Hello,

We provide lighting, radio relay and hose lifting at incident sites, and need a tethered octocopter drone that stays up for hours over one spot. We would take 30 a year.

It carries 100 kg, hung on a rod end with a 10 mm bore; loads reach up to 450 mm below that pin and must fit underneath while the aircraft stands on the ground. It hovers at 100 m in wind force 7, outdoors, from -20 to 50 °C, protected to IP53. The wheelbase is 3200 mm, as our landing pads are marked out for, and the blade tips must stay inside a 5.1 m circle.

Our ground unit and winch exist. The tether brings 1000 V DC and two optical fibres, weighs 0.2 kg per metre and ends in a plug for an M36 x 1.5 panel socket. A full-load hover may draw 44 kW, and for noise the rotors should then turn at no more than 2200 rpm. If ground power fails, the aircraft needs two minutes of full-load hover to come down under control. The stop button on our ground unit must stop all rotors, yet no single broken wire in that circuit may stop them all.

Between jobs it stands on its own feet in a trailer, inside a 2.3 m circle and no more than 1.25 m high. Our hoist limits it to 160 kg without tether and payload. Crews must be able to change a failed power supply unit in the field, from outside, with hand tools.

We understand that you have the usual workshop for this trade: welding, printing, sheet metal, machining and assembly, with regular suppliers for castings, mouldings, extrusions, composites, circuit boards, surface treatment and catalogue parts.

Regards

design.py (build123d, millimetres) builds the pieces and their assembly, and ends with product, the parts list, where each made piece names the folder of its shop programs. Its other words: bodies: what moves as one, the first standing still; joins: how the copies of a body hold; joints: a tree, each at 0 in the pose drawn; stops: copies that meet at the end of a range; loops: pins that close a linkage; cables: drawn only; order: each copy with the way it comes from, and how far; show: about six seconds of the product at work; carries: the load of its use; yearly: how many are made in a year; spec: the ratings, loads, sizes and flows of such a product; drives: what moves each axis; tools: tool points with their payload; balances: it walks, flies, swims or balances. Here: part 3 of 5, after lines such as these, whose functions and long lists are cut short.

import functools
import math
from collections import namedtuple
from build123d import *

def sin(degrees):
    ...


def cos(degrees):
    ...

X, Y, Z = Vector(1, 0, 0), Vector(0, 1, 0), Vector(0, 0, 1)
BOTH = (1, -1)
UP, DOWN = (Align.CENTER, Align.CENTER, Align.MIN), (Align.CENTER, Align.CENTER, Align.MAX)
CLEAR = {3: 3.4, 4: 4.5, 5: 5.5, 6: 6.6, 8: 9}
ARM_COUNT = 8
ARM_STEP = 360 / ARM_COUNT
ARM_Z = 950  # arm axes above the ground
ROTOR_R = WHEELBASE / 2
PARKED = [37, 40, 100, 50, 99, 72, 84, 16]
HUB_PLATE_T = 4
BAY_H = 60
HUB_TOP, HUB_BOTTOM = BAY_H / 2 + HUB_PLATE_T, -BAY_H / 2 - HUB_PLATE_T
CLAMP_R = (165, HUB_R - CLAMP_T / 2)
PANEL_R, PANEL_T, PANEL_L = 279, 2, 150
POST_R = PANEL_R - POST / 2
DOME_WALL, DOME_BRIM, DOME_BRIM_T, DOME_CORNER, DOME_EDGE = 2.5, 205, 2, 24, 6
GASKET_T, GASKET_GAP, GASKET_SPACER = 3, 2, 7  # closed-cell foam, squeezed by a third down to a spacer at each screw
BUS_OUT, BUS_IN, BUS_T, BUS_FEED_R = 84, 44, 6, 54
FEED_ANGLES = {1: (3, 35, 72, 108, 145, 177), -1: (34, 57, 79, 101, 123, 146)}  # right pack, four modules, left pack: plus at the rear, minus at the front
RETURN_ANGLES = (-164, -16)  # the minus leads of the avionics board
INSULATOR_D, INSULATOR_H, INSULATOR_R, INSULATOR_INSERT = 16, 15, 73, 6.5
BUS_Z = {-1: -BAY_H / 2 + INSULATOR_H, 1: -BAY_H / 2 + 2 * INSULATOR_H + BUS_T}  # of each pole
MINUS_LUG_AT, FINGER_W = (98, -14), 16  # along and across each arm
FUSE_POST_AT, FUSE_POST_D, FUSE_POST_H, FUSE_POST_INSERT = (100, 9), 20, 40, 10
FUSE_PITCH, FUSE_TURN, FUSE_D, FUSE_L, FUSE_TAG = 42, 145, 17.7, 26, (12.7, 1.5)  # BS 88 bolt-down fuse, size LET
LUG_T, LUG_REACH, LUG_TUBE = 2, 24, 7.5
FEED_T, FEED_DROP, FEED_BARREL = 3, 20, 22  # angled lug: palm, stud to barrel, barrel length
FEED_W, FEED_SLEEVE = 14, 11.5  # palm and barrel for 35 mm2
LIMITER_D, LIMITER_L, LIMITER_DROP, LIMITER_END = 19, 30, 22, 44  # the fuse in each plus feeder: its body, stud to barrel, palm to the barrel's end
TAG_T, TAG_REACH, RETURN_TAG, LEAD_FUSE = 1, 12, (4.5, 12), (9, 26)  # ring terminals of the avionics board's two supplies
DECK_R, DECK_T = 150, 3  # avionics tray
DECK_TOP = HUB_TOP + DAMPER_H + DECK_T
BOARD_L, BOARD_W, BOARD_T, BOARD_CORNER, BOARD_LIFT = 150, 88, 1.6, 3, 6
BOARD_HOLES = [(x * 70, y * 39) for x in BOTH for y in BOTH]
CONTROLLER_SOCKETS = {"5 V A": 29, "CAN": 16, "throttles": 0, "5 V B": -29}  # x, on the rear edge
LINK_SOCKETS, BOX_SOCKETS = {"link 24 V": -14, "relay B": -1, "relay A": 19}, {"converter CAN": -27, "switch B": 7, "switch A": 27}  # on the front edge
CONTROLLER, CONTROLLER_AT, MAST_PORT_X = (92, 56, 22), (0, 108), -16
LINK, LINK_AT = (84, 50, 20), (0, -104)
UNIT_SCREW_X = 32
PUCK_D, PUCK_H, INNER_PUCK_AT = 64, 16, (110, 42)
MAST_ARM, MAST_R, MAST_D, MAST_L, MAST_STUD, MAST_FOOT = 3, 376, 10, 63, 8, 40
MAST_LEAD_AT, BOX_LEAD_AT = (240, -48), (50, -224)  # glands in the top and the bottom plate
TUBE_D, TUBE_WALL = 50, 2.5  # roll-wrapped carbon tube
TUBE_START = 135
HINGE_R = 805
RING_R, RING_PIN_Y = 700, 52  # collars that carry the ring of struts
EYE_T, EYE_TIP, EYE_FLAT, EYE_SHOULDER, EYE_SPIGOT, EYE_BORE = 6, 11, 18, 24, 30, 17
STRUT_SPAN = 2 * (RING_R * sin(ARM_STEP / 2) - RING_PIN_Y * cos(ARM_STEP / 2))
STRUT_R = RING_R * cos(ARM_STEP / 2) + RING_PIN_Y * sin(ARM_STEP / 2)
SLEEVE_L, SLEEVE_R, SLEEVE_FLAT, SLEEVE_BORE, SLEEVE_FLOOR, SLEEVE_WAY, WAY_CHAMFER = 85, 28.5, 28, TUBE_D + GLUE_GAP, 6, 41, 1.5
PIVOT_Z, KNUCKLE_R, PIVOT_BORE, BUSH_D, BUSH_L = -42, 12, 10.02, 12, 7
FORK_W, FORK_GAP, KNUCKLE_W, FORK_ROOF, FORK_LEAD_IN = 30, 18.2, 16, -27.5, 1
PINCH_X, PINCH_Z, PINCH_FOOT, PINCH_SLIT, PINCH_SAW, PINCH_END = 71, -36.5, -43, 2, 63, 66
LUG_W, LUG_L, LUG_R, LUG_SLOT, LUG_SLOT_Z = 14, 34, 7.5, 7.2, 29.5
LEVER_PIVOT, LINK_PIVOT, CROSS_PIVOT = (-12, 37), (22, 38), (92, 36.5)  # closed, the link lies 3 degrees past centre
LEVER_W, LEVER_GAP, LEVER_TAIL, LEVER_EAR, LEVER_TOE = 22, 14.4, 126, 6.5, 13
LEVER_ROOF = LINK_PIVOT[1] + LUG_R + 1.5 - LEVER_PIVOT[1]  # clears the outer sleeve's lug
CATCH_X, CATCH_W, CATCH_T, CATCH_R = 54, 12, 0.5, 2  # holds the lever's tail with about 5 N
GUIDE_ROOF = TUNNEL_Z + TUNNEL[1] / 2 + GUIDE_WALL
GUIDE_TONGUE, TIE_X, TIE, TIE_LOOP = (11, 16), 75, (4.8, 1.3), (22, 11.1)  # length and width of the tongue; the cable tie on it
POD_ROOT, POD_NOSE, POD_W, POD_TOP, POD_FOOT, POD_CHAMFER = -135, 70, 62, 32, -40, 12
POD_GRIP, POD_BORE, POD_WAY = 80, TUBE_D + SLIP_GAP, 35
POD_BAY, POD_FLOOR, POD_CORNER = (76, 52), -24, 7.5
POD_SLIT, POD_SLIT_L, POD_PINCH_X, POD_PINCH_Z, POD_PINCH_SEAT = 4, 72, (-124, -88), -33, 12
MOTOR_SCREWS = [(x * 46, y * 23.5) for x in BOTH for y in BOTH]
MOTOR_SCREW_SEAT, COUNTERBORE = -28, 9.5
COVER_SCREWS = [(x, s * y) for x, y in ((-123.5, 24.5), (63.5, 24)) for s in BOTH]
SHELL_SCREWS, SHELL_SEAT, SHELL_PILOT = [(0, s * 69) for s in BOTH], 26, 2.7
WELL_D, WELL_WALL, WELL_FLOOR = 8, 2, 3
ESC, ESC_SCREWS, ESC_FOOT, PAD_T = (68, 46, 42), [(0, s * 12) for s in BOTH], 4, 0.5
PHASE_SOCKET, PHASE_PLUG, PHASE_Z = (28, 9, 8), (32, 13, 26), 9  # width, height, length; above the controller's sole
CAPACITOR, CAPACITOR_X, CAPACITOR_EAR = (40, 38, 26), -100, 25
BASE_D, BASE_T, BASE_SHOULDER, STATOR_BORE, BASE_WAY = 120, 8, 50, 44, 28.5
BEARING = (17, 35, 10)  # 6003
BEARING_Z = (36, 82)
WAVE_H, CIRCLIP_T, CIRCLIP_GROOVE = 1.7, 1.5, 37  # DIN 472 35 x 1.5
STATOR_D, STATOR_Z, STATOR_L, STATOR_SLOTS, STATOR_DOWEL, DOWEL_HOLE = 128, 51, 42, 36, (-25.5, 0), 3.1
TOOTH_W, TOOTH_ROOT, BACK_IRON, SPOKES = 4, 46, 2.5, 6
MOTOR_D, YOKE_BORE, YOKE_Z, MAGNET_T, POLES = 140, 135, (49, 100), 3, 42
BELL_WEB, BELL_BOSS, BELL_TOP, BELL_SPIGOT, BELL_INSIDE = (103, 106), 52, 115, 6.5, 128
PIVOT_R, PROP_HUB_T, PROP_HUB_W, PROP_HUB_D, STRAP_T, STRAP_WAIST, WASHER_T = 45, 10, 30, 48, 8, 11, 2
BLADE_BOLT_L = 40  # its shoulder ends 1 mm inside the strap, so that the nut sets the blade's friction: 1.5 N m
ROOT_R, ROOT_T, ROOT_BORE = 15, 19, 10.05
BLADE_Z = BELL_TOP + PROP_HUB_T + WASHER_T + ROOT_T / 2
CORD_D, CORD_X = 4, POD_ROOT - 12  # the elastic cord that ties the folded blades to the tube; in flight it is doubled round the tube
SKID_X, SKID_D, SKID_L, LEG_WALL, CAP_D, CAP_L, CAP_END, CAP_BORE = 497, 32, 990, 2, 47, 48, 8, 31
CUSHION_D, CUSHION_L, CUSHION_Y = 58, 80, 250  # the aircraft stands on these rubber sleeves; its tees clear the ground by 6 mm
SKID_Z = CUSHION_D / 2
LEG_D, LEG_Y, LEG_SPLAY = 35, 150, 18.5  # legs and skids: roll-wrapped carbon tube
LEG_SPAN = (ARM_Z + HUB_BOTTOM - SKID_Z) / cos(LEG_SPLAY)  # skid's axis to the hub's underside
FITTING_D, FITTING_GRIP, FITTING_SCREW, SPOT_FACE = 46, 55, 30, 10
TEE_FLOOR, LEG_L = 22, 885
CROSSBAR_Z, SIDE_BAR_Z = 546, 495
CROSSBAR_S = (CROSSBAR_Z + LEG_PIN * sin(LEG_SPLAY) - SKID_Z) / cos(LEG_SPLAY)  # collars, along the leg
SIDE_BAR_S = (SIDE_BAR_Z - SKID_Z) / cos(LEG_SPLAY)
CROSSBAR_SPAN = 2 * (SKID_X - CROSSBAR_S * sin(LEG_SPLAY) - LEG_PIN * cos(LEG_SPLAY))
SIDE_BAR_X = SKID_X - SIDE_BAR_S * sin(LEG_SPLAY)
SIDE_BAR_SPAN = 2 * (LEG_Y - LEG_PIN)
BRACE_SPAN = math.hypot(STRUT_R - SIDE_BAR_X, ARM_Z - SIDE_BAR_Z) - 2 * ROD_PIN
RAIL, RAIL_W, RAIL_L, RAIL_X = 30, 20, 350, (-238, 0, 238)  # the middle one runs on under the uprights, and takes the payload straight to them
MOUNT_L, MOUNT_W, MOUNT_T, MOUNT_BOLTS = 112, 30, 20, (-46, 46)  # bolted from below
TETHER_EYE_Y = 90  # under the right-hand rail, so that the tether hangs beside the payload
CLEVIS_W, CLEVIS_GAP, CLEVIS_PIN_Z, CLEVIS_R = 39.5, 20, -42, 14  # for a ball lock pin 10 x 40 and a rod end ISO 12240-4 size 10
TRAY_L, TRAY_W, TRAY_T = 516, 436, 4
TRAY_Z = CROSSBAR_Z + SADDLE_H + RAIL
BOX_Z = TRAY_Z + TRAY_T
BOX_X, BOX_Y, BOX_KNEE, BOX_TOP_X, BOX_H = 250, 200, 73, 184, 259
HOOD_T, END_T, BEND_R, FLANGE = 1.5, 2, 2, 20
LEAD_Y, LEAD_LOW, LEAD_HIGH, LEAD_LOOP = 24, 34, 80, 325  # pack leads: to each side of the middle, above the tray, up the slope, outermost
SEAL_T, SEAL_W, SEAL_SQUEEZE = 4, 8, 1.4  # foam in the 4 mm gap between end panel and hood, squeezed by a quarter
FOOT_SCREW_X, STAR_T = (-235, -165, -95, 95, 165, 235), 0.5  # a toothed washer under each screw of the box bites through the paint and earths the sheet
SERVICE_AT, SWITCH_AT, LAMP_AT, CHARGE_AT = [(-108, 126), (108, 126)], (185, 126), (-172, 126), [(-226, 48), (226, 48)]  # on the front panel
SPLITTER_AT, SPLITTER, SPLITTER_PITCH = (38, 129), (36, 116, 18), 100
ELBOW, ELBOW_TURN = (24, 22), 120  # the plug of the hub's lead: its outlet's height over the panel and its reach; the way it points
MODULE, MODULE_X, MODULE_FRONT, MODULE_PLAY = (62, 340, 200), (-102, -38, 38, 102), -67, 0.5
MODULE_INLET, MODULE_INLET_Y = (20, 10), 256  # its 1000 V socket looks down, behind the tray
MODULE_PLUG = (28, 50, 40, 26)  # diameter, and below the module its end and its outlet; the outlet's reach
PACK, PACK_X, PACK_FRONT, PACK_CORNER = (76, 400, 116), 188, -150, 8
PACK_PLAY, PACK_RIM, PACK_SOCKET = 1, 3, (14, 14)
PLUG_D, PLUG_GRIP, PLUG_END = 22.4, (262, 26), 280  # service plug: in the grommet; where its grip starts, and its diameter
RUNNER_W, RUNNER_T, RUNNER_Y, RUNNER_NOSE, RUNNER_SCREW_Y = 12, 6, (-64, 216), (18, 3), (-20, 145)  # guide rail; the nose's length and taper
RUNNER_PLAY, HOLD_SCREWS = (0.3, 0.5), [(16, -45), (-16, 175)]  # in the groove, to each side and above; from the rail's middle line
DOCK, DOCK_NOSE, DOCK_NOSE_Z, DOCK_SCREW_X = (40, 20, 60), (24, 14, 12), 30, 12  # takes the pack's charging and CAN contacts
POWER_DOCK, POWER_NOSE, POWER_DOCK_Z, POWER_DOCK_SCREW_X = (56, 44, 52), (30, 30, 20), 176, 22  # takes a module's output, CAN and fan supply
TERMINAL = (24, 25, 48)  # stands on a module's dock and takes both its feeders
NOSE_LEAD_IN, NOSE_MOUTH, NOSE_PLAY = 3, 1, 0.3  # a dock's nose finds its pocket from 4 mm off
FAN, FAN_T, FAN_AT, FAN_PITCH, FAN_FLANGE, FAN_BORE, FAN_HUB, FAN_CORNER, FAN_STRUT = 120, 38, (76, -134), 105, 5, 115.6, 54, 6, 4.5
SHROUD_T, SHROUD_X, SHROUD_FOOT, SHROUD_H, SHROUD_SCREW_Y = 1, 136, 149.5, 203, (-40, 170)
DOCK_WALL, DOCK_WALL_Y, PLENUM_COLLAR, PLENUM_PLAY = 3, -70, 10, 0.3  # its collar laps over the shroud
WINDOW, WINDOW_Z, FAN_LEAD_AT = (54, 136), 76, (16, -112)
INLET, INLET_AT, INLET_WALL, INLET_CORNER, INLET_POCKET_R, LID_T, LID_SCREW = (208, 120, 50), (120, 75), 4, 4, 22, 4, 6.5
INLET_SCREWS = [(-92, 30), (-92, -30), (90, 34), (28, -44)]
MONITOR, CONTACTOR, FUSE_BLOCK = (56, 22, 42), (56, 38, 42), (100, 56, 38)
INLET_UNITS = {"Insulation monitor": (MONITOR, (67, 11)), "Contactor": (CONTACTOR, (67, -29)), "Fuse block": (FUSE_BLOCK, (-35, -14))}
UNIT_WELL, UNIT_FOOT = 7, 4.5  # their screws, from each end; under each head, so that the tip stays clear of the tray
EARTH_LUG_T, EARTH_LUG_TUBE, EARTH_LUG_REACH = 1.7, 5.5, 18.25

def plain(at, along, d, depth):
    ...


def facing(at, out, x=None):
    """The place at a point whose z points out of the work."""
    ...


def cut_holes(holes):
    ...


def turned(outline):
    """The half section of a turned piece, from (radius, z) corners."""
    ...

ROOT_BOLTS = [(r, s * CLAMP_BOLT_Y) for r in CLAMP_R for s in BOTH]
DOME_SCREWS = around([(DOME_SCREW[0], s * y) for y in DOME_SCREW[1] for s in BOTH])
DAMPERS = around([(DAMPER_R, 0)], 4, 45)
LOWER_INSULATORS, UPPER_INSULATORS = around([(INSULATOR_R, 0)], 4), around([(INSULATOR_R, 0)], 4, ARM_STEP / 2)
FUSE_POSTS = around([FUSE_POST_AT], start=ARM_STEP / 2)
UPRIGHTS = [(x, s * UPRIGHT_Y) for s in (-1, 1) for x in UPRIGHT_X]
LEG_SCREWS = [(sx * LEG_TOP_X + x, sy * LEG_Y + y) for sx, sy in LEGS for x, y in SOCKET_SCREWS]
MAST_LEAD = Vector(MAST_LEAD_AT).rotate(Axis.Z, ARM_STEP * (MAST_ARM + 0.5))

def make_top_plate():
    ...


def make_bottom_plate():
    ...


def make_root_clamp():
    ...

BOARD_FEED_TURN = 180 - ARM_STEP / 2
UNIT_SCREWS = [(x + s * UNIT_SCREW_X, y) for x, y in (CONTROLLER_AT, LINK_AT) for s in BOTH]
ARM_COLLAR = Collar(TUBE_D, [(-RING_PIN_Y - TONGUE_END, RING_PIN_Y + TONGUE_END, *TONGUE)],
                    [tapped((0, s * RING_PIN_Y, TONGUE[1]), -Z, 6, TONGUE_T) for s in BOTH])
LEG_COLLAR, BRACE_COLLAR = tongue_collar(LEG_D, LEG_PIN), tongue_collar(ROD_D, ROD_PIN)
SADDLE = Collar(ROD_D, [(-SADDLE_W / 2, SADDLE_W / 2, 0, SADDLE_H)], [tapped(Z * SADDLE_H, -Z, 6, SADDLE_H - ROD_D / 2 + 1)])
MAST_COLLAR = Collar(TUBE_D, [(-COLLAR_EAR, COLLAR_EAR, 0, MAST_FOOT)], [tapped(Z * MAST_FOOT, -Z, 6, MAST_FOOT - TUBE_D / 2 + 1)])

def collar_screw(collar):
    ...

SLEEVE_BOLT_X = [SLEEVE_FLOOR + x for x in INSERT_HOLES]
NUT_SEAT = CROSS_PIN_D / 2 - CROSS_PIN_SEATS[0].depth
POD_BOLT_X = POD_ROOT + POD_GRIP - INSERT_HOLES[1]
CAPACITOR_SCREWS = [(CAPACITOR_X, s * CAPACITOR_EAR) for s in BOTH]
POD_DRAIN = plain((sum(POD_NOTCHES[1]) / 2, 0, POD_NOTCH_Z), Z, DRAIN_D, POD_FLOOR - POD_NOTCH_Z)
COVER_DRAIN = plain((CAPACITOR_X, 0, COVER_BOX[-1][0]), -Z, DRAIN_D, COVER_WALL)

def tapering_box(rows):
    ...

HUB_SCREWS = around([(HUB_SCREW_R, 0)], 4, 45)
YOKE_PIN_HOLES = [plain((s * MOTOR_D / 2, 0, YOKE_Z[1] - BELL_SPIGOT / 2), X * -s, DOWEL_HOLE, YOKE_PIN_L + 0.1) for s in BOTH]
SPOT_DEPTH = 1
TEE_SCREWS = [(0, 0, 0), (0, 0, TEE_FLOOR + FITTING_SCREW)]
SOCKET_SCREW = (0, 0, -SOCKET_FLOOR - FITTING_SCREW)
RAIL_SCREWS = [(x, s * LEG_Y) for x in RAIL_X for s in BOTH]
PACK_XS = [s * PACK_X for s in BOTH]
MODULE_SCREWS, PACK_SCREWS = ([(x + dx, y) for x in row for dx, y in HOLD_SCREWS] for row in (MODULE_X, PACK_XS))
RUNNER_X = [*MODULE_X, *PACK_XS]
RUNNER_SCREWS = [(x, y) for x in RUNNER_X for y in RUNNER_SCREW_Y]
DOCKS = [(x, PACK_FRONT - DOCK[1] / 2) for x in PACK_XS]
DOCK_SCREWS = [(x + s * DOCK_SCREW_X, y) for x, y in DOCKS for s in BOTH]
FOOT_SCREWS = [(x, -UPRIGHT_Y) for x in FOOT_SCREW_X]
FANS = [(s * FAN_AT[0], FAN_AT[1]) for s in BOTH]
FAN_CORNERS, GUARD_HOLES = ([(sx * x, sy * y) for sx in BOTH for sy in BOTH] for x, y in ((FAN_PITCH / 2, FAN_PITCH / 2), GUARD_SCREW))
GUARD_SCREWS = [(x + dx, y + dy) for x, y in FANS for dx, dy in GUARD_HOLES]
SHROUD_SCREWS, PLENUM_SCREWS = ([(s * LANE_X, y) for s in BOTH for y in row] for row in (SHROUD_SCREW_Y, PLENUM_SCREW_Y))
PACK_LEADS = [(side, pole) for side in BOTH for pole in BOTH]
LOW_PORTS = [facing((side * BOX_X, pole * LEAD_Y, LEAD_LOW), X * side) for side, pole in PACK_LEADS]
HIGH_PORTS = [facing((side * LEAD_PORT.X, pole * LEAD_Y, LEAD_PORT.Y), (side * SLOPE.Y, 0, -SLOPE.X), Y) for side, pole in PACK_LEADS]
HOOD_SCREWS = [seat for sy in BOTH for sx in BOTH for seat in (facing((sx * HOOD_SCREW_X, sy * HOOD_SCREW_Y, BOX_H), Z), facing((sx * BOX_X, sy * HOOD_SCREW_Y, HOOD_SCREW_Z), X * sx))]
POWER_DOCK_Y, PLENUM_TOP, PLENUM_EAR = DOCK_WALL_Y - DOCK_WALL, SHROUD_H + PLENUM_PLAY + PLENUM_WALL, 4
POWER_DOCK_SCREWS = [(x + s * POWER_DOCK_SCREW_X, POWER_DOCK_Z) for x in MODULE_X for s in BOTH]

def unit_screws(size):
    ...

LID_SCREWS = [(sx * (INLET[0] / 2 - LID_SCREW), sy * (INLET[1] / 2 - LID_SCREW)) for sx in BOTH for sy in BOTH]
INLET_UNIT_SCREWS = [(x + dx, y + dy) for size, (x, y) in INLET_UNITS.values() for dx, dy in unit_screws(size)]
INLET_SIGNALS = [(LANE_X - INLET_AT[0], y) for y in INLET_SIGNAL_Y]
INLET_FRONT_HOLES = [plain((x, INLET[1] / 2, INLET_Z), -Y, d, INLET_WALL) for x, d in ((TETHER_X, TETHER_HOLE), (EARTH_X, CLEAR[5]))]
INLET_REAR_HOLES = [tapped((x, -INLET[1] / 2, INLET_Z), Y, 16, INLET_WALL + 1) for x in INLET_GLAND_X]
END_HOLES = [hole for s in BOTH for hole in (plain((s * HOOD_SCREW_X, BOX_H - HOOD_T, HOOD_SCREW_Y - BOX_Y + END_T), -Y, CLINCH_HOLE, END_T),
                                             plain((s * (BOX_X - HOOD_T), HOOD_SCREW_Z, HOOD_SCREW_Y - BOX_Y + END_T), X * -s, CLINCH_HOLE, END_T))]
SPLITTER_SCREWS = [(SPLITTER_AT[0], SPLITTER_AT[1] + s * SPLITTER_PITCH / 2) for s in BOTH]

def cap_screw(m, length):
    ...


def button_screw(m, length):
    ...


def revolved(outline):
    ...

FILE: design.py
def make_cable_tie():
    """Drawn round the guide's tongue and the wires under it."""
    (width, thick), (across, high) = TIE, TIE_LOOP
    with BuildPart() as tie:
        with BuildSketch(Plane.YZ), Locations((0, -high / 2)):
            RectangleRounded(across + 2 * thick, high + 2 * thick, 2 + thick)
            RectangleRounded(across, high, 2, mode=Mode.SUBTRACT)
        extrude(amount=width / 2, both=True)
        Box(7.9, 8, 5.6, align=UP)
    return tie.part


def make_blade_cord():
    with BuildPart() as cord:
        with Locations(*[facing(X * s * 0.45 * CORD_D, X) for s in BOTH]):
            Torus(TUBE_D / 2 + 0.45 * CORD_D, CORD_D / 2)
    return cord.part


def make_skid_cushion():
    with BuildPart() as cushion:
        Cylinder(CUSHION_D / 2, CUSHION_L)
        fillet(cushion.edges().filter_by(GeomType.CIRCLE), 6)
        Hole(CAP_BORE / 2)
    return cushion.part


def make_skid_cap():
    with BuildPart() as cap:
        revolve(turned([(0, CAP_END), (CAP_D / 2, CAP_END), (CAP_D / 2, -14), (SKID_D / 2 + 3, CAP_END - CAP_L), (CAP_BORE / 2, CAP_END - CAP_L), (CAP_BORE / 2, 0), (0, 0)]))
        fillet(cap.edges().group_by(Axis.Z)[-1], 5)
    return cap.part


def puck_holes(high, m, depth):
    return [plain((0, 0, 0), Z, m, depth), plain(Z * high, -Z, m, depth)]


def tapped_puck(d, high, m, depth, ends):
    """A damper, insulator or aerial with a threaded bush in one end or both."""
    with BuildPart() as puck:
        Cylinder(d / 2, high, align=UP)
        chamfer(puck.edges().filter_by(GeomType.CIRCLE), d / 20)
        cut_holes(puck_holes(high, m, depth)[:ends])
    return puck.part


def tubular_lug(hole, width, thick, barrel, barrel_l, reach):
    with BuildPart() as lug:
        with BuildSketch(), Locations((-width / 2, 0)):
            SlotOverall(width / 2 + reach - barrel_l + 4, width, align=(Align.MIN, Align.CENTER))
        extrude(amount=thick)
        with Locations(facing((reach - barrel_l, 0, barrel / 2), X)):
            Cylinder(barrel / 2, barrel_l, align=UP)
        cut_holes([plain((0, 0, 0), Z, hole, thick)])
    return lug.part


def make_cable_lug():
    return tubular_lug(6.4, 12, LUG_T, LUG_TUBE, 14, LUG_REACH)


def make_earth_lug():
    return tubular_lug(5.3, 9.5, EARTH_LUG_T, EARTH_LUG_TUBE, 8, EARTH_LUG_REACH)


def angled_lug(width, thick, reach, barrel, barrel_l):
    """The barrel stands up from the palm, or hangs down from its top face if barrel_l is negative."""
    with BuildPart() as lug:
        with BuildSketch(), Locations((-width / 2, 0)):
            SlotOverall(width / 2 + reach + 2.5, width, align=(Align.MIN, Align.CENTER))
        extrude(amount=thick)
        with Locations((reach, 0, thick if barrel_l < 0 else 0)):
            Cylinder(barrel / 2, abs(barrel_l), align=DOWN if barrel_l < 0 else UP)
        cut_holes([plain((0, 0, 0), Z, 6.4, thick)])
    return lug.part


def make_feed_fuse():
    """A cable limiter: an angled lug with a fuse between its palm and its barrel."""
    with BuildPart() as fuse:
        add(angled_lug(FEED_W, FEED_T, LIMITER_DROP, FEED_SLEEVE, -LIMITER_END))
        with Locations((LIMITER_DROP, 0, FEED_T)):
            Cylinder(LIMITER_D / 2, LIMITER_L, align=DOWN)
    return fuse.part


def make_arm_fuse():
    """From the hole of one tag along x."""
    width, thick = FUSE_TAG
    with BuildPart() as fuse:
        with BuildSketch(), Locations((FUSE_PITCH / 2, 0)):
            SlotCenterToCenter(FUSE_PITCH, width)
        extrude(amount=thick)
        with Locations(facing((FUSE_PITCH / 2, 0, FUSE_D / 2 + 0.5), X)):
            Cylinder(FUSE_D / 2, FUSE_L)
        cut_holes([plain(X * x, Z, 6.4, thick) for x in (0, FUSE_PITCH)])
    return fuse.part


# Stainless A2-70, but for the root bolts. Each screw in a tapped hole gets medium thread lock, or a nylon patch next to ASA and ABS.
SCREWS = {
    "Root bolt": ("ISO4762", 6, 45), "Seat screw": ("ISO7380", 6, 16), "Post screw": ("ISO7380", 5, 12), "Panel screw": ("ISO7380", 4, 8), "Dome screw": ("ISO7380", 4, 8),
    "Insulator screw": ("ISO7380", 5, 10), "Busbar screw": ("ISO7380", 5, 12), "Lug screw": ("ISO7380", 6, 10), "Feed screw": ("ISO7380", 6, 10),
    "Fuse post screw": ("ISO7380", 6, 12), "Damper screw": ("ISO7380", 4, 8), "Board screw": ("ISO7380", 3, 16),
    "Unit screw": ("ISO7380", 4, 8), "Receiver screw": ("ISO7380", 6, 10), "Collar screw": ("ISO4762", 5, 20), "Eye screw": ("ISO7380", 6, 16),
    "Sleeve bolt": ("ISO4762", 5, 65), "Pinch screw": ("ISO4762", 5, 16), "Catch screw": ("ISO7380", 3, 6), "Pod bolt": ("ISO4762", 5, 70),
    "Pod clamp screw": ("ISO4762", 5, 25), "Pod screw": ("ISO4762", 4, 10), "Motor screw": ("ISO4762", 5, 70), "Shaft screw, thread lock": ("ISO7380", 8, 16),
    "Hub screw, thread lock": ("ISO4762", 6, 30), "Leg screw": ("ISO4762", 5, 45), "Socket screw, thread lock": ("ISO7380", 6, 16), "Rail screw": ("ISO4762", 6, 45),
    "Mount bolt": ("ISO4762", 8, 45), "Box screw, thread lock": ("ISO7380", 4, 8), "Upright screw": ("ISO7380", 5, 12), "Upright bolt": ("ISO4762", 5, 45),
    "Module screw": ("ISO7380", 6, 12), "Pack screw": ("ISO7380", 6, 12), "Guide screw": ("ISO7380", 4, 10), "Dock screw": ("ISO7380", 4, 10), "Fan screw": ("ISO7380", 4, 14),
    "Guard screw": ("ISO7380", 4, 6), "Lid screw": ("ISO7380", 4, 14), "Earth screw": ("ISO7380", 5, 16)}


def screw(name):
    norm, m, length = SCREWS[name]
    return {"ISO4762": cap_screw, "ISO7380": button_screw}[norm](m, length)


# ---- Units as sold
def unit(size, corner, holes, features=()):
    """A case that stands on z = 0; features: (place, length, width, height) of sockets and terminals."""
    with BuildPart() as case:
        with BuildSketch():
            RectangleRounded(*size[:2], corner)
        extrude(amount=size[2])
        for place, *box in features:
            with Locations(place):
                Box(*box, align=UP)
        cut_holes(holes)
    return case.part


UNIT_BUSHES = [plain((s * UNIT_SCREW_X, 0, 0), Z, 4, 7) for s in BOTH]
HOLD_BUSHES = [plain((x, y, 0), Z, 6, 10) for x, y in HOLD_SCREWS]
DOCK_BUSHES, POWER_DOCK_BUSHES = ([plain((s * x, 0, 0), Z, 4, 9) for s in BOTH] for x in (DOCK_SCREW_X, POWER_DOCK_SCREW_X))
SPLITTER_BUSHES = [plain((0, s * SPLITTER_PITCH / 2, 0), Z, 4, 8) for s in BOTH]
PORT_H = 4  # sockets stand out of their cases
PHASE_KEY = (Pos(5, PHASE_SOCKET[1] / 2), 3, 2, PHASE_SOCKET[2])


def screw_wells(points, d, foot, high):
    return [hole for x, y in points for hole in (plain((x, y, 0), Z, CLEAR[4], foot), plain((x, y, foot), Z, d, high))]


def make_flight_controller():
    return unit(CONTROLLER, 5, UNIT_BUSHES, [*[(facing((x, -CONTROLLER[1] / 2, 13), -Y, X), 12, 6, PORT_H) for x in (*CONTROLLER_SOCKETS.values(), MAST_PORT_X)],
                                             *[(facing((s * CONTROLLER[0] / 2, 0, 10), X * s, Y), 12, 6, PORT_H) for s in BOTH], (Pos(0, 0, CONTROLLER[2]), 38, 38, 8)])


def make_data_link():
    return unit(LINK, 4, UNIT_BUSHES, [*[(facing((x, LINK[1] / 2, 13), Y, X), 12, 6, PORT_H) for x in LINK_SOCKETS.values()],
                                       *[(facing((-LINK[0] / 2, y, 10), -X, Y), 10, 8, PORT_H) for y in (-12, 12)]])


def make_speed_controller():
    socket = facing((ESC[0] / 2, 0, PHASE_Z), X, Y)
    return unit(ESC, POD_CORNER, screw_wells(ESC_SCREWS, 8, ESC_FOOT, ESC[2]), [*[(Pos(x, 0, ESC[2]), 2, 20, 3) for x in range(-15, 16, 6)], (socket, *PHASE_SOCKET), (socket * PHASE_KEY[0], *PHASE_KEY[1:])])


def make_phase_plug():
    """Along z from the controller's face; the motor's leads leave it toward y."""
    with BuildPart() as plug:
        with BuildSketch(Plane.XY.offset(1)):
            RectangleRounded(*PHASE_PLUG[:2], 2)
        extrude(amount=PHASE_PLUG[2])
        Box(*PHASE_SOCKET, align=UP, mode=Mode.SUBTRACT)
        with Locations(PHASE_KEY[0]):
            Box(*PHASE_KEY[1:], align=UP, mode=Mode.SUBTRACT)
    return plug.part


def make_capacitor_pack():
    with BuildPart() as pack:
        with BuildSketch():
            RectangleRounded(*CAPACITOR[:2], 3)
            SlotCenterToCenter(2 * CAPACITOR_EAR, 10, rotation=90)
        extrude(amount=4)
        with GridLocations(CAPACITOR[0] / 2, CAPACITOR[1] / 2, 2, 2):
            Cylinder(9, CAPACITOR[2], align=UP)
        cut_holes([plain((0, s * CAPACITOR_EAR, 0), Z, CLEAR[4], 4) for s in BOTH])
    return pack.part


def stepped_block(size, steps):
    """A dock's nose or its pocket, along z; steps: z, and how much wider it is there on each side."""
    return tapering_box([(z, -size[0] / 2 - more, size[0] / 2 + more, size[1] / 2 + more) for z, more in steps])


def dock_nose(size):
    return stepped_block(size, [(0, 0), (size[2] - NOSE_LEAD_IN, 0), (size[2], -NOSE_LEAD_IN)])


def slide_in(front, length, nose, nose_z):
    """Cuts the groove for the guide rail, the pocket for the dock's nose and the bushes of the two holding screws."""
    groove = Solid.make_box(RUNNER_W + 2 * RUNNER_PLAY[0], length, RUNNER_T + RUNNER_PLAY[1], Plane((-RUNNER_W / 2 - RUNNER_PLAY[0], front, 0)))
    pocket = stepped_block(nose, [(0, NOSE_PLAY + NOSE_MOUTH), (NOSE_MOUTH, NOSE_PLAY), (nose[2] + 1, NOSE_PLAY)])
    add([groove, facing((0, front, nose_z), Y, X) * pocket], mode=Mode.SUBTRACT)
    cut_holes(HOLD_BUSHES)


def make_converter_module():
    """Air enters its nose, and three fans of its own draw it out at the rear; the lip on its top seals on the rear panel."""
    (width, length, high), back, fan = MODULE, MODULE_FRONT + MODULE[1], WINDOW[0]
    with BuildPart() as module:
        with BuildSketch(Plane.XZ.offset(-MODULE_FRONT)), Locations((0, high / 2)):
            RectangleRounded(width, high, 3)
        extrude(amount=-length)
        chamfer(module.faces().sort_by(Axis.Y)[0].edges(), 2)
        with Locations((0, BOX_Y, high - 3)):
            Box(width, PACK_RIM, 10, align=(Align.CENTER, Align.MIN, Align.MIN))
        with BuildSketch(Plane.YZ), Locations((back - 32, high)):  # handle
            RectangleRounded(64, 70, 12)
            RectangleRounded(48, 54, 5, mode=Mode.SUBTRACT)
        extrude(amount=8, both=True)
        cut_holes([plain((0, MODULE_FRONT, WINDOW_Z + s * (fan / 2 + 6)), Y, fan, 6) for s in BOTH] + [plain((0, back, high / 2 + n * (fan + 6)), -Y, fan, 6) for n in (-1, 0, 1)])
        slide_in(MODULE_FRONT, TRAY_W / 2 - MODULE_FRONT, POWER_NOSE, POWER_DOCK_Z)
        with Locations(Y * MODULE_INLET_Y):
            Cylinder(MODULE_INLET[0] / 2, MODULE_INLET[1], align=DOWN)
    return module.part


def make_module_dock():
    """It lies on the dock wall with z = 0, and its nose goes through it."""
    terminal = facing((0, POWER_DOCK[1] / 2, POWER_DOCK[2] - TERMINAL[1] / 2), Y, X)
    with BuildPart() as dock:
        add(unit(POWER_DOCK, 3, POWER_DOCK_BUSHES, [(terminal, *TERMINAL)]))
        add(facing((0, 0, 0), -Z, X) * dock_nose(POWER_NOSE))
    return dock.part


def elbow_plug(d, start, end, socket, outlet_z, reach, outlet_d):
    """Goes over a socket that stands on z = 0; its lead leaves along x."""
    with BuildPart() as plug:
        revolve(turned([(socket[0] / 2, start), (d / 2, start), (d / 2, end - 2), (d / 2 - 2, end), (0, end), (0, socket[1]), (socket[0] / 2, socket[1])]))
        with Locations(facing(Z * outlet_z, X)):
            Cylinder(outlet_d / 2, reach, align=UP)
    return plug.part


def make_module_plug():
    d, end, outlet_z, reach = MODULE_PLUG
    return elbow_plug(d, 1, end, MODULE_INLET, outlet_z, reach, 15)


def make_backup_pack():
    """It has its power sockets on both sides, to suit either bay; its rim seals on the rear panel."""
    (width, length, high), back = PACK, PACK_FRONT + PACK[1]
    with BuildPart() as pack:
        with BuildSketch(Plane.XZ.offset(-PACK_FRONT)), Locations((0, high / 2)):
            RectangleRounded(width, high, PACK_CORNER)
        extrude(amount=-length)
        chamfer(pack.faces().sort_by(Axis.Y)[0].edges(), 2)
        with Locations((0, BOX_Y, 0)):
            Box(width + 2 * PACK_RIM, PACK_RIM, high + PACK_RIM, align=(Align.CENTER, Align.MIN, Align.MIN))
        with BuildSketch(Plane.YZ), Locations((back, 0.4 * high)):  # handle
            RectangleRounded(70, 90, 14)
            RectangleRounded(50, 70, 6, mode=Mode.SUBTRACT)
        extrude(amount=8, both=True)
        with Locations(facing((22, back, high - 16), Y)):  # on and off
            Cylinder(8, 3, align=UP)
        slide_in(PACK_FRONT, TRAY_W / 2 - PACK_FRONT, DOCK_NOSE, DOCK_NOSE_Z)
        cut_holes([plain((side * width / 2, pole * LEAD_Y, LEAD_LOW), X * -side, *PACK_SOCKET) for side, pole in PACK_LEADS])
    return pack.part


def make_pack_dock():
    with BuildPart() as dock:
        add(unit(DOCK, 3, DOCK_BUSHES))
        add(facing((0, DOCK[1] / 2, DOCK_NOSE_Z), Y, X) * dock_nose(DOCK_NOSE))
    return dock.part


def make_service_plug():
    """The hood's outer face is z = 0."""
    (nose, deep), face, grip, end = PACK_SOCKET, PACK_X + PACK[0] / 2 - BOX_X, PLUG_GRIP[0] - BOX_X, PLUG_END - BOX_X
    return revolved([(0, face - deep + 1), (nose / 2 - 1, face - deep + 1), (nose / 2, face - deep + 2), (nose / 2, face), (PLUG_D / 2 - 1.5, face), (PLUG_D / 2, face + 3),
                     (PLUG_D / 2, grip), (PLUG_GRIP[1] / 2, grip), (PLUG_GRIP[1] / 2, end - 6), (9, end), (0, end)])


def make_fan_frame():
    """It blows out past its struts, which lie on z = 0."""
    with BuildPart() as frame:
        with BuildSketch(Plane.XY, Plane.XY.offset(FAN_T - FAN_FLANGE)):
            RectangleRounded(FAN, FAN, FAN_CORNER)
        extrude(amount=FAN_FLANGE)
        Cylinder(FAN / 2 - 0.2, FAN_T, align=UP)
        cut_holes([plain((0, 0, 0), Z, FAN_BORE, FAN_T), *[plain((x, y, 0), Z, 4.3, FAN_T) for x, y in FAN_CORNERS]])
        Cylinder(FAN_HUB / 2, FAN_STRUT, align=UP)
        with PolarLocations(0, 2, angular_range=180):
            Box(FAN_BORE + 1, FAN_STRUT, FAN_STRUT, align=UP)
    return frame.part


def make_fan_rotor():
    low, high, tip = FAN_STRUT + 0.4, FAN_T - 0.5, FAN_BORE / 2 - 1.5
    with BuildPart() as vane:
        for r, lean in ((FAN_HUB / 2 - 4, 48), (tip + 2, 32)):
            half = (high - low - 3) / 2 / sin(lean)
            with BuildSketch(Plane((r, 0, (low + high) / 2), (0, cos(lean), sin(lean)), X)):
                with BuildLine():
                    for camber in (2.5, 4):
                        ThreePointArc((-half, 0), (0, camber), (half, 0))
                make_face()
        loft()
        Cylinder(tip, FAN_T, align=UP, mode=Mode.INTERSECT)
    with BuildPart() as rotor:
        with Locations(Z * low):
            Cylinder(FAN_HUB / 2, high - low, align=UP)
        with PolarLocations(0, 5):
            add(vane.part)
    return rotor.part


def inlet_unit(size, features=()):
    """Its terminals lie inside its case"""
    return unit(size, 3, screw_wells(unit_screws(size), 9, UNIT_FOOT, size[2]), features)


def make_fuse_block():
    return inlet_unit(FUSE_BLOCK, [(Pos(18 * (n - 1.5), 0, FUSE_BLOCK[2]), 16, 46, 4) for n in range(len(MODULE_X))])


def panel_fitting(flange, front, high, thread, behind):
    """A socket or switch that goes through a panel; the panel's outer face is z = 0."""
    return revolved([(0, -behind), (thread / 2 - 0.5, -behind), (thread / 2, 0.5 - behind), (thread / 2, 0), (flange / 2, 0), (flange / 2, 2.5), (front / 2, 2.5),
                     (front / 2, high - 1), (front / 2 - 1, high), (front / 2 - 3, high), (front / 2 - 3, high - 2), (0, high - 2)])


@functools.cache
def make_stator():
    with BuildPart() as core:
        with BuildSketch():
            Circle(STATOR_D / 2)
            Circle(STATOR_D / 2 - 2, mode=Mode.SUBTRACT)
            with PolarLocations(STATOR_D / 2 - 1, STATOR_SLOTS, start_angle=180 / STATOR_SLOTS):
                Rectangle(4, 2.5, mode=Mode.SUBTRACT)
            with PolarLocations(54, STATOR_SLOTS):
                Rectangle(18, TOOTH_W)
            Circle(TOOTH_ROOT)
            Circle(TOOTH_ROOT - BACK_IRON, mode=Mode.SUBTRACT)
            with PolarLocations(0, SPOKES):
                Rectangle(TOOTH_ROOT - 1, TOOTH_W, align=(Align.MIN, Align.CENTER))
            with Locations(STATOR_DOWEL):
                Circle(DOWEL_HOLE)
            Circle(STATOR_BORE / 2 + BACK_IRON)
            Circle(STATOR_BORE / 2, mode=Mode.SUBTRACT)
        extrude(amount=STATOR_L)
        cut_holes([plain(STATOR_DOWEL, Z, DOWEL_HOLE, 5.5)])
    return core.part


def make_winding():
    with BuildPart() as coils:
        with BuildSketch(Plane.XZ), Locations((54, STATOR_L / 2)):
            RectangleRounded(15, STATOR_L + 10, 4)
        revolve()
        with PolarLocations(54, STATOR_SLOTS):
            Box(18, TOOTH_W, STATOR_L, align=UP, mode=Mode.SUBTRACT)
    return coils.part


def make_magnet_ring():
    with BuildPart() as magnets:
        with BuildSketch():
            Circle(YOKE_BORE / 2 - 0.05)
            Circle(YOKE_BORE / 2 - MAGNET_T, mode=Mode.SUBTRACT)
            with PolarLocations(YOKE_BORE / 2 - MAGNET_T, POLES):
                Rectangle(MAGNET_T + 1, 1.5, mode=Mode.SUBTRACT)
        extrude(amount=STATOR_L)
    return magnets.part


# ---- Where everything stands
def aimed(at, z, y):
    return facing(at, z, Vector(y).cross(Vector(z)))


def point(place, at=(0, 0, 0)):
    return (place * Pos(Vector(at))).position


def way(place, direction=Z):
    return point(place, direction) - place.position


def on(frames, *places):
    """Each of the places in each of the frames."""
    return [frame * place for frame in frames for place in places]


def spots(points, z, out=Z):
    return [facing((Vector(p).X, Vector(p).Y, z), out, X) for p in points]


def turns(count=ARM_COUNT, start=0):
    return [Rot(0, 0, start + 360 / count * k) for k in range(count)]


HUB, BOX = Pos(0, 0, ARM_Z), Pos(0, 0, BOX_Z)
DECK = HUB * Pos(0, 0, DECK_TOP)
ARM_NUMBERS = range(ARM_COUNT)
ARMS, FLATS = on([HUB], *turns(start=ARM_STEP / 2)), on([HUB], *turns())
HINGES = on(ARMS, Pos(HINGE_R, 0, 0))
LEVERS = on(HINGES, Pos(LEVER_PIVOT[0], 0, LEVER_PIVOT[1]))
LINK_REACH = Vector(CROSS_PIVOT) - Vector(LINK_PIVOT)
LINKS = on(HINGES, Pos(LINK_PIVOT[0], 0, LINK_PIVOT[1]) * Rot(0, -math.degrees(math.atan2(LINK_REACH.Y, LINK_REACH.X)), 0))
UPRIGHT_POD = [-1, 1] * (ARM_COUNT // 2)  # 1: the propeller is above the arm
PODS = [arm * Pos(ROTOR_R, 0, 0) * Rot(90 - 90 * up, 0, 0) for arm, up in zip(ARMS, UPRIGHT_POD)]
ROTORS = [PODS[k] * Rot(0, 0, UPRIGHT_POD[k] * (PARKED[k] - ARM_STEP * (k + 0.5))) for k in ARM_NUMBERS]
BLADE_PIVOTS = [turn * Pos(PIVOT_R, 0, BLADE_Z) for turn in turns(2)]
SIDES = on(turns(2), Pos(SKID_X, 0, SKID_Z) * Rot(0, -LEG_SPLAY, 0))
LEG_AXES = on(SIDES, Pos(0, -LEG_Y, 0), Pos(0, LEG_Y, 0))
SOCKETS = on(LEG_AXES, Pos(0, 0, LEG_SPAN))
ENDS = on(turns(2), aimed((0, END_T - BOX_Y, BOX_Z), -Y, Z))
FRONT, REAR = on(ENDS, Pos(0, 0, END_T))
MAST = ARMS[MAST_ARM] * Pos(MAST_R, 0, 0)
MOUNT = Pos(0, 0, TRAY_Z - RAIL)
BRACE_WAY = Vector(STRUT_R - SIDE_BAR_X, 0, ARM_Z - SIDE_BAR_Z).normalized()
BRACE_SIDE = Vector(BRACE_WAY.Z, 0, -BRACE_WAY.X)
CROSSBAR_COLLARS = on(SIDES, *[aimed((0, s * LEG_Y, CROSSBAR_S), -X, Y * s) for s in (-1, 1)])
SIDE_BAR_COLLARS = on(SIDES, *[aimed((0, s * LEG_Y, SIDE_BAR_S), Y * -s, X) for s in (-1, 1)])
BRACE_COLLARS = on(turns(2), aimed((SIDE_BAR_X, 0, SIDE_BAR_Z), BRACE_WAY, BRACE_SIDE), aimed((STRUT_R, 0, ARM_Z), -BRACE_WAY, BRACE_SIDE))
SADDLES = on(turns(2), *[aimed((x, -LEG_Y, CROSSBAR_Z), Z, -Y) for x in RAIL_X])
ARM_COLLARS = on(ARMS, Pos(RING_R, 0, 0))


def rod(frame, middle, along, side, span):
    """The places of a rod's two eyes; its screws come from that side."""
    return [frame * aimed(Vector(middle) - along * s * span / 2, along * s, side) for s in BOTH]


RODS = {"Ring strut": [rod(flat, (STRUT_R, 0, 0), Y, Z, STRUT_SPAN) for flat in FLATS],
        "Crossbar": [rod(turn, (0, -LEG_Y, CROSSBAR_Z), X, -Y, CROSSBAR_SPAN) for turn in turns(2)],
        "Side bar": [rod(side, (0, 0, SIDE_BAR_S), Y, X, SIDE_BAR_SPAN) for side in SIDES],
        "Brace": [rod(turn, ((STRUT_R + SIDE_BAR_X) / 2, 0, (ARM_Z + SIDE_BAR_Z) / 2), BRACE_WAY, BRACE_SIDE, BRACE_SPAN) for turn in turns(2)]}
ALL_RODS = [(name, n) for name, rods in RODS.items() for n in range(len(rods))]
EYES = [eye for name, n in ALL_RODS for eye in RODS[name][n]]
COLLARS = [(name, n, collar, place) for name, collar, places in (
    ("Arm collar", ARM_COLLAR, ARM_COLLARS), ("Leg collar", LEG_COLLAR, CROSSBAR_COLLARS + SIDE_BAR_COLLARS), ("Brace collar", BRACE_COLLAR, BRACE_COLLARS),
    ("Saddle", SADDLE, SADDLES), ("Mast collar", MAST_COLLAR, [MAST])) for n, place in enumerate(places)]
MINUS_LUGS, PLUS_LUGS = on(ARMS, Pos(*MINUS_LUG_AT, BUS_Z[-1] + BUS_T)), on(ARMS, Pos(*FUSE_POST_AT, FUSE_POST_H - BAY_H / 2))
FUSES = on(PLUS_LUGS, Pos(0, 0, LUG_T) * Rot(0, 0, FUSE_TURN))


def feed_place(angle, pole):
    return HUB * Rot(0, 0, angle) * Pos(BUS_FEED_R, 0, BUS_Z[pole] + BUS_T) * Rot(0, 0, 180)


FEEDS = {pole: [feed_place(pole * angle, pole) for angle in FEED_ANGLES[pole]] for pole in BOTH}
FEED_FUSES, FEED_LUGS = FEEDS[1][1:-1], FEEDS[-1][1:-1]
PACK_LUGS = [FEEDS[pole][0 if side > 0 else -1] for side, pole in PACK_LEADS]
LEAD_FUSES = on([HUB], *on(turns(2, BOARD_FEED_TURN), Pos(INSULATOR_R, 0, BUS_Z[1] + BUS_T)))
RETURN_TAGS = [feed_place(angle, -1) for angle in RETURN_ANGLES]
INSULATORS = on([HUB], *spots(LOWER_INSULATORS, BUS_Z[-1] - INSULATOR_H), *spots(UPPER_INSULATORS, BUS_Z[1] - INSULATOR_H))
MODULES = [Pos(x, 0, BOX_Z) for x in MODULE_X]
MODULE_PLUGS = on(MODULES, facing(Y * MODULE_INLET_Y, -Z, -Y))
FITTINGS = on([FRONT], *spots([*SERVICE_AT, SWITCH_AT, *CHARGE_AT], 0))
LAMP, LEAD_PLUG = FRONT * Pos(LAMP_AT), FITTINGS[1] * Rot(0, 0, ELBOW_TURN)
FAN_PLACES = [aimed((x, y, TRAY_Z + FAN_T), -Z, X * x) for x, y in FANS]  # their leads leave toward the middle
GUARDS = spots(FANS, TRAY_Z, -Z)
INLET_BOX = facing((*INLET_AT, TRAY_Z), -Z, X)
TETHER_SOCKET, EARTH_SCREW = [INLET_BOX * facing(hole.at, Y, X) for hole in INLET_FRONT_HOLES]
EARTH_LUG = EARTH_SCREW * facing(Z * -INLET_WALL, -Z, X)
INLET_GLANDS = [INLET_BOX * facing(hole.at, -Y, Z) for hole in INLET_REAR_HOLES]
LID = INLET_BOX * Pos(0, 0, INLET[2] + GASKET_GAP)
BOX_SCREWS = {"inlet": on([INLET_BOX], *spots(INLET_SCREWS, INLET_WALL)), "shroud": spots(SHROUD_SCREWS, BOX_Z + SHROUD_T), "feet": spots(FOOT_SCREWS, BOX_Z + END_T),
              "hood": on([BOX], *HOOD_SCREWS)}

WASHERS = BOX_SCREWS | {"lid": on([LID], *spots(LID_SCREWS, LID_T)), "guards": spots(GUARD_SCREWS, TRAY_Z - END_T, -Z)}
UNIT_SCREW_PLACES = {"deck": on([DECK], *spots(UNIT_SCREWS, -DECK_T, -Z)), "splitter": on([FRONT], *spots(SPLITTER_SCREWS, 0)),
                     "inlet": on([INLET_BOX], *spots(INLET_UNIT_SCREWS, INLET_WALL + UNIT_FOOT)), "plenum": spots(PLENUM_SCREWS, BOX_Z + PLENUM_EAR)}
DRAINS = [[pod * facing(hole.at, -hole.along) for hole in (COVER_DRAIN, POD_DRAIN)[::up]] for pod, up in zip(PODS, UPRIGHT_POD)]  # the upper, the lower
PHASE_PLUGS = on(PODS, facing((ESC[0] / 2, 0, POD_FLOOR + PAD_T + PHASE_Z), X, Y))
PROP_TOP = BELL_TOP + PROP_HUB_T
STRAP_Z = PROP_TOP + ROOT_T + 2 * WASHER_T
LEG_SEAT = FITTING_D / 2 - SPOT_DEPTH
LOAD_PIN = MOUNT * facing((0, -CLEVIS_W / 2, CLEVIS_PIN_Z), -Y, X)


def in_a_row(sets):
    return [place for places in sets.values() for place in places]


AT = {
    "Bottom plate": [HUB * Pos(0, 0, HUB_BOTTOM)], "Top plate": [HUB * Pos(0, 0, BAY_H / 2)],
    "Root clamp": on(ARMS, *[Pos(r, 0, 0) for r in CLAMP_R]), "Root seat": on(ARMS, *[Pos(r, 0, 0) * Rot(180, 0, 0) for r in CLAMP_R]),
    "Root bolt": on(ARMS, *spots(ROOT_BOLTS, HUB_TOP)), "Seat screw": on(ARMS, *spots(ROOT_BOLTS, HUB_BOTTOM, -Z)), "Root pin": on(ARMS, Pos(CLAMP_R[0], 0, -BAY_H / 2)),
    "Spacer post": on(FLATS, Pos(POST_R, 0, 0)), "Side panel": on(FLATS, aimed((PANEL_R, 0, 0), X, Z)),
    "Post screw": on(FLATS, facing((POST_R, 0, HUB_BOTTOM), -Z), facing((POST_R, 0, HUB_TOP), Z)),
    "Panel screw": on(FLATS, facing((PANEL_R + PANEL_T, 0, 0), X)),
    "Dome gasket": [HUB * Pos(0, 0, HUB_TOP)], "Dome": [HUB * Pos(0, 0, HUB_TOP + GASKET_GAP)], "Dome spacer": on([HUB], *spots(DOME_SCREWS, HUB_TOP)),
    "Dome screw": on([HUB], *spots(DOME_SCREWS, HUB_TOP + GASKET_GAP + DOME_BRIM_T)),
    "Cable trunk": [BOX * Pos(0, 0, BOX_H)], "Trunk gasket": [BOX * Pos(0, 0, BOX_H)],
    "Minus busbar": [HUB * Pos(0, 0, BUS_Z[-1])], "Plus busbar": [HUB * Pos(0, 0, BUS_Z[1])], "Insulator": INSULATORS,
    "Insulator screw": on(INSULATORS[:4], facing(Z * -HUB_PLATE_T, -Z)),
    "Busbar screw": on(INSULATORS[4:], facing(Z * -BUS_T, -Z)) + on(INSULATORS, Pos(0, 0, INSULATOR_H + BUS_T)),
    "Fuse post": on([HUB], *spots(FUSE_POSTS, -BAY_H / 2)), "Fuse post screw": on([HUB], *spots(FUSE_POSTS, HUB_BOTTOM, -Z)),
    "Cable lug": MINUS_LUGS + PLUS_LUGS, "Arm fuse": FUSES, "Feed fuse": FEED_FUSES, "Feed lug": FEED_LUGS, "Pack lug": PACK_LUGS, "Lead fuse": LEAD_FUSES, "Return tag": RETURN_TAGS,
    "Lug screw": on(MINUS_LUGS, Pos(0, 0, LUG_T)) + on(FUSES, Pos(0, 0, FUSE_TAG[1]), Pos(FUSE_PITCH, 0, FUSE_TAG[1])),
    "Feed screw": on(FEED_FUSES + FEED_LUGS + PACK_LUGS, Pos(0, 0, FEED_T)) + on(LEAD_FUSES + RETURN_TAGS, Pos(0, 0, TAG_T)),
    "Damper": on([HUB], *spots(DAMPERS, HUB_TOP)), "Damper screw": on([HUB], *spots(DAMPERS, BAY_H / 2, -Z), *spots(DAMPERS, DECK_TOP)),
    "Avionics tray": [DECK * Pos(0, 0, -DECK_T)], "Avionics board": [DECK * Pos(0, 0, BOARD_LIFT)], "Board spacer": on([DECK], *spots(BOARD_HOLES, 0)),
    "Board screw": on([DECK], *spots(BOARD_HOLES, BOARD_LIFT + BOARD_T)), "Board nut": on([DECK], *spots(BOARD_HOLES, -DECK_T, -Z)),
    "Flight controller": [DECK * Pos(CONTROLLER_AT)], "Data link": [DECK * Pos(LINK_AT)],
    "Unit screw": in_a_row(UNIT_SCREW_PLACES),
    "GNSS receiver": [MAST * Pos(0, 0, MAST_FOOT + MAST_L), DECK * Pos(INNER_PUCK_AT)], "Receiver screw": on([DECK], *spots([INNER_PUCK_AT], -DECK_T, -Z)),
    "Mast collar": [MAST], "Mast": [MAST * Pos(0, 0, MAST_FOOT)],
    "Cable gland": on([HUB], *spots([MAST_LEAD], HUB_TOP), *spots([BOX_LEAD_AT], HUB_BOTTOM, -Z)) + on([INLET_BOX], *spots(INLET_SIGNALS, INLET_WALL)),
    "Inner tube": on(ARMS, Pos(TUBE_START, 0, 0)), "Outer tube": on(HINGES, Pos(SLEEVE_FLOOR, 0, 0)),
    "Root insert": on(ARMS, Pos(TUBE_START, 0, 0)),
    "Tube insert": on(ARMS, Pos(HINGE_R - SLEEVE_FLOOR, 0, 0) * Rot(0, 0, 180), Pos(HINGE_R + SLEEVE_FLOOR, 0, 0), Pos(ROTOR_R + POD_ROOT + POD_GRIP, 0, 0) * Rot(0, 0, 180)),
    "Wire guide": on(HINGES, Rot(0, 0, 180), Pos()), "Cable tie": on(HINGES, Pos(TIE_X, 0, GUIDE_ROOF)), "Blade cord": on(PODS, Pos(CORD_X, 0, 0)),
    "Arm collar": ARM_COLLARS, "Leg collar": CROSSBAR_COLLARS + SIDE_BAR_COLLARS, "Brace collar": BRACE_COLLARS, "Saddle": SADDLES,
    "Collar screw": [place * facing(collar_screw(collar), Y) for _, _, collar, place in COLLARS],
    **{name: [eyes[0] * facing(Z * EYE_SHOULDER, Y, Z) for eyes in rods] for name, rods in RODS.items()},
    "Eye end": EYES, "Eye screw": on(EYES, facing(Y * EYE_T / 2, Y)),
    "Inner sleeve": HINGES, "Outer sleeve": HINGES,
    "Sleeve bolt": on(HINGES, *[facing((s * x, SLEEVE_FLAT, 0), Y) for s in (-1, 1) for x in SLEEVE_BOLT_X]),
    "Sleeve nut": on(HINGES, *[facing((s * x, -SLEEVE_FLAT, 0), -Y) for s in (-1, 1) for x in SLEEVE_BOLT_X]),
    "Pinch screw": on(HINGES, *[facing((s * PINCH_X, KNUCKLE_W / 2, PINCH_Z), Y) for s in (-1, 1)]),
    "Pivot bush": on(HINGES, *[facing((0, s * KNUCKLE_W / 2, PIVOT_Z), Y * s) for s in BOTH]),
    "Hinge pin": on(HINGES, facing((0, -FORK_W / 2, PIVOT_Z), Y)), "Hinge nut": on(HINGES, facing((0, -FORK_W / 2, PIVOT_Z), -Y, X)),
    "Latch lever": LEVERS, "Lever pin": on(LEVERS, facing(Y * LEVER_W / 2, Y)), "Link pin": on(LINKS, facing(Y * LUG_W / 2, Y)),
    "E-clip": [place * facing(Y * (-width / 2 - 0.25), -Y, -Z) for k in ARM_NUMBERS for place, width in ((LEVERS[k], LEVER_W), (LINKS[k], LUG_W))],
    "Latch link": LINKS, "Cross pin": on(LINKS, facing(X * LINK_REACH.length, Y, X)), "Jam nut": on(LINKS, facing(X * (LINK_REACH.length - NUT_SEAT), -X, Z)),
    "Link nut": on(LINKS, facing(X * (LINK_REACH.length + NUT_SEAT), X, Z)),
    "Latch catch": on(LEVERS, Pos(CATCH_X, 0, LEVER_ROOF)), "Catch screw": on(LEVERS, facing((CATCH_X, 0, LEVER_ROOF - CATCH_T), -Z)),
    "Pod body": PODS, "Pod cover": PODS, "Pod tub": PODS, "Shell screw": on(PODS, *spots(SHELL_SCREWS, SHELL_SEAT - WELL_FLOOR, -Z)),
    "Pod bolt": on(PODS, facing((POD_BOLT_X, POD_W / 2, 0), Y)), "Pod nut": on(PODS, facing((POD_BOLT_X, -POD_W / 2, 0), -Y)),
    "Pod clamp screw": on(PODS, *[facing((x, POD_PINCH_SEAT, POD_PINCH_Z), Y) for x in POD_PINCH_X]),
    "Thermal pad": on(PODS, Pos(0, 0, POD_FLOOR)), "Speed controller": on(PODS, Pos(0, 0, POD_FLOOR + PAD_T)), "Capacitor pack": on(PODS, Pos(CAPACITOR_X, 0, POD_TOP)),
    "Phase plug": PHASE_PLUGS, "Blind plug": [upper for upper, _ in DRAINS], "Drain plug": [lower for _, lower in DRAINS],
    "Pod screw": on(PODS, *spots(ESC_SCREWS, POD_FLOOR + PAD_T + ESC_FOOT), *spots(CAPACITOR_SCREWS, POD_TOP + 4), *spots(COVER_SCREWS, POD_TOP + WELL_FLOOR)),
    "Motor base": PODS, "Motor screw": on(PODS, *spots(MOTOR_SCREWS, MOTOR_SCREW_SEAT, -Z)),
    "Stator": on(PODS, Pos(0, 0, STATOR_Z)), "Winding": on(PODS, Pos(0, 0, STATOR_Z)), "Stator dowel": on(PODS, Pos(*STATOR_DOWEL, STATOR_Z - 5)),
    "Bearing outer ring": on(PODS, *[Pos(0, 0, z) for z in BEARING_Z]), "Bearing inner ring": on(PODS, *[Pos(0, 0, z) for z in BEARING_Z]),
    "Circlip": on(PODS, Pos(0, 0, BEARING_Z[0] - CIRCLIP_T)), "Wave washer": on(PODS, Pos(0, 0, BEARING_Z[1] - WAVE_H)),
    "Bearing spacer": on(PODS, Pos(0, 0, BEARING_Z[0] + BEARING[2])), "Motor shaft": ROTORS, "Motor bell": ROTORS, "Rotor yoke": ROTORS,
    "Yoke pin": on(ROTORS, *[facing(hole.at, hole.along) for hole in YOKE_PIN_HOLES]),
    "Magnet ring": on(ROTORS, Pos(0, 0, STATOR_Z)), "Shaft washer": on(ROTORS, facing(Z * BEARING_Z[0], -Z)), "Shaft screw, thread lock": on(ROTORS, facing(Z * (BEARING_Z[0] - 4), -Z)),
    "Propeller hub": on(ROTORS, Pos(0, 0, BELL_TOP)), "Hub screw, thread lock": on(ROTORS, *spots(HUB_SCREWS, PROP_TOP)),
    "Propeller strap": on(ROTORS, Pos(0, 0, STRAP_Z)), "Blade bolt": on(ROTORS, *on(BLADE_PIVOTS, facing(Z * (BELL_TOP + BLADE_BOLT_L - BLADE_Z), -Z))),
    "Blade nut": on(ROTORS, *on(BLADE_PIVOTS, Pos(0, 0, STRAP_Z + STRAP_T - BLADE_Z))),
    "Blade washer": on(ROTORS, *[pivot * Pos(0, 0, z) for z in (-ROOT_T / 2 - WASHER_T, ROOT_T / 2) for pivot in BLADE_PIVOTS]),
    "Upper blade": on(ROTORS[1::2], *BLADE_PIVOTS), "Lower blade": on(ROTORS[::2], *on(BLADE_PIVOTS, Rot(180, 0, 0))),
    "Skid": on(SIDES, Rot(0, 0, 90) * Pos(-SKID_L / 2, 0, 0)), "Skid cap": on(SIDES, *[facing(Y * s * SKID_L / 2, Y * s) for s in BOTH]),
    "Skid cushion": on(SIDES, *[facing(Y * s * CUSHION_Y, Y * s) for s in BOTH]),
    "Skid tee": LEG_AXES, "Leg": on(LEG_AXES, Pos(0, 0, TEE_FLOOR) * Rot(0, -90, 0)), "Leg socket": SOCKETS,
    "Leg screw": on(LEG_AXES, *[facing(Vector(at) + X * LEG_SEAT, X) for at in TEE_SCREWS], facing(Vector(SOCKET_SCREW) + Vector(0, LEG_SEAT, LEG_SPAN), Y)),
    "Socket screw, thread lock": on([HUB], *spots(LEG_SCREWS, -BAY_H / 2)),
    "Cradle rail": [MOUNT * Pos(x, 0, 0) * Rot(0, 0, 90) for x in RAIL_X if x], "Payload rail": [MOUNT * Rot(0, 0, 90)], "Rail screw": spots(RAIL_SCREWS, BOX_Z),
    "Payload mount": [MOUNT], "Mount bolt": on([MOUNT], *spots([(0, y) for y in MOUNT_BOLTS], -MOUNT_T, -Z)),
    "Load pin": [LOAD_PIN], "Load pin handle": [LOAD_PIN], "Load pin button": [LOAD_PIN],
    "Tether eye": [MOUNT * facing((RAIL_X[-1], TETHER_EYE_Y, 0), -Z, Y)],
    "Tray": [Pos(0, 0, TRAY_Z)], "Hood": [BOX], "Front panel": ENDS[:1], "Rear panel": ENDS[1:],
    "Toothed washer": in_a_row(WASHERS), "Box screw, thread lock": on(in_a_row(BOX_SCREWS), Pos(0, 0, STAR_T)),
    "End seal": on(ENDS, Pos(0, 0, -SEAL_T), Rot(0, 180, 0)),
    "Clinch nut": on(ENDS, *[facing(hole.at + hole.along * hole.depth, hole.along) for hole in END_HOLES]),
    "Air shroud": [BOX], "Air plenum": [BOX], "Fan frame": FAN_PLACES, "Fan rotor": FAN_PLACES, "Fan guard": GUARDS, "Guard screw": on(WASHERS["guards"], Pos(0, 0, STAR_T)),
    "Fan screw": on(GUARDS, *spots(FAN_CORNERS, END_T)), "Fan nut": on(GUARDS, *spots(FAN_CORNERS, -FAN_FLANGE, -Z)),
    "Lead grommet": on([BOX], *LOW_PORTS), "Service plug": on([BOX], *LOW_PORTS), "Lead gland": on([BOX], *HIGH_PORTS),
    "Gland nut": on([BOX], *on(HIGH_PORTS, facing(Z * -HOOD_T, -Z, Y))), "Upright": spots(UPRIGHTS, BOX_Z + END_T),
    "Upright screw": spots([at for at in UPRIGHTS if at[0]], TRAY_Z, -Z) + spots(UPRIGHTS, ARM_Z - BAY_H / 2),
    "Upright bolt": spots([at for at in UPRIGHTS if not at[0]], TRAY_Z - RAIL, -Z),
    "Guide rail": spots([(x, 0) for x in RUNNER_X], BOX_Z), "Guide screw": spots(RUNNER_SCREWS, TRAY_Z, -Z),
    "Converter module": MODULES, "Module screw": spots(MODULE_SCREWS, TRAY_Z, -Z), "Module plug": MODULE_PLUGS,
    "Module dock": on(MODULES, facing((0, POWER_DOCK_Y, POWER_DOCK_Z), -Y, X)),
    "Backup pack": spots([(x, 0) for x in PACK_XS], BOX_Z), "Pack screw": spots(PACK_SCREWS, TRAY_Z, -Z), "Pack dock": spots(DOCKS, BOX_Z),
    "Dock screw": spots(DOCK_SCREWS, TRAY_Z, -Z) + [facing((x, DOCK_WALL_Y, BOX_Z + z), Y) for x, z in POWER_DOCK_SCREWS],
    "Inlet box": [INLET_BOX], "Inlet gasket": [INLET_BOX * Pos(0, 0, INLET[2])], "Lid spacer": on([INLET_BOX], *spots(LID_SCREWS, INLET[2])), "Inlet lid": [LID],
    "Lid screw": on(WASHERS["lid"], Pos(0, 0, STAR_T)), "Inlet gland": INLET_GLANDS, **{name: on([INLET_BOX], *spots([at], INLET_WALL)) for name, (_, at) in INLET_UNITS.items()},
    "Tether socket": [TETHER_SOCKET], "Tether socket nut": [TETHER_SOCKET * facing(Z * -INLET_WALL, -Z, X)],
    "Earth screw": [EARTH_SCREW], "Earth lug": [EARTH_LUG], "Earth nut": [EARTH_LUG * Pos(0, 0, EARTH_LUG_T)],
    "Service socket": FITTINGS[:2], "Arming switch": FITTINGS[2:3], "Charge socket": FITTINGS[3:], "Panel nut": on(FITTINGS, facing(Z * -END_T, -Z)),
    "Warning lamp": [LAMP], "Lamp nut": [LAMP * facing(Z * -END_T, -Z)], "Lead plug": [LEAD_PLUG], "CAN splitter": [FRONT * facing((*SPLITTER_AT, -END_T), -Z, X)],
}


def placed(name, piece):
    return [place * piece for place in AT[name]]


if __name__ == "__main__":
    assembly = Compound(children=[
        *placed("Bottom plate", make_bottom_plate()),  # Bottom plate
        *placed("Top plate", make_top_plate()),  # Top plate
        *placed("Root clamp", make_root_clamp()),  # Root clamp
        *placed("Root bolt", screw("Root bolt")),  # Root bolt
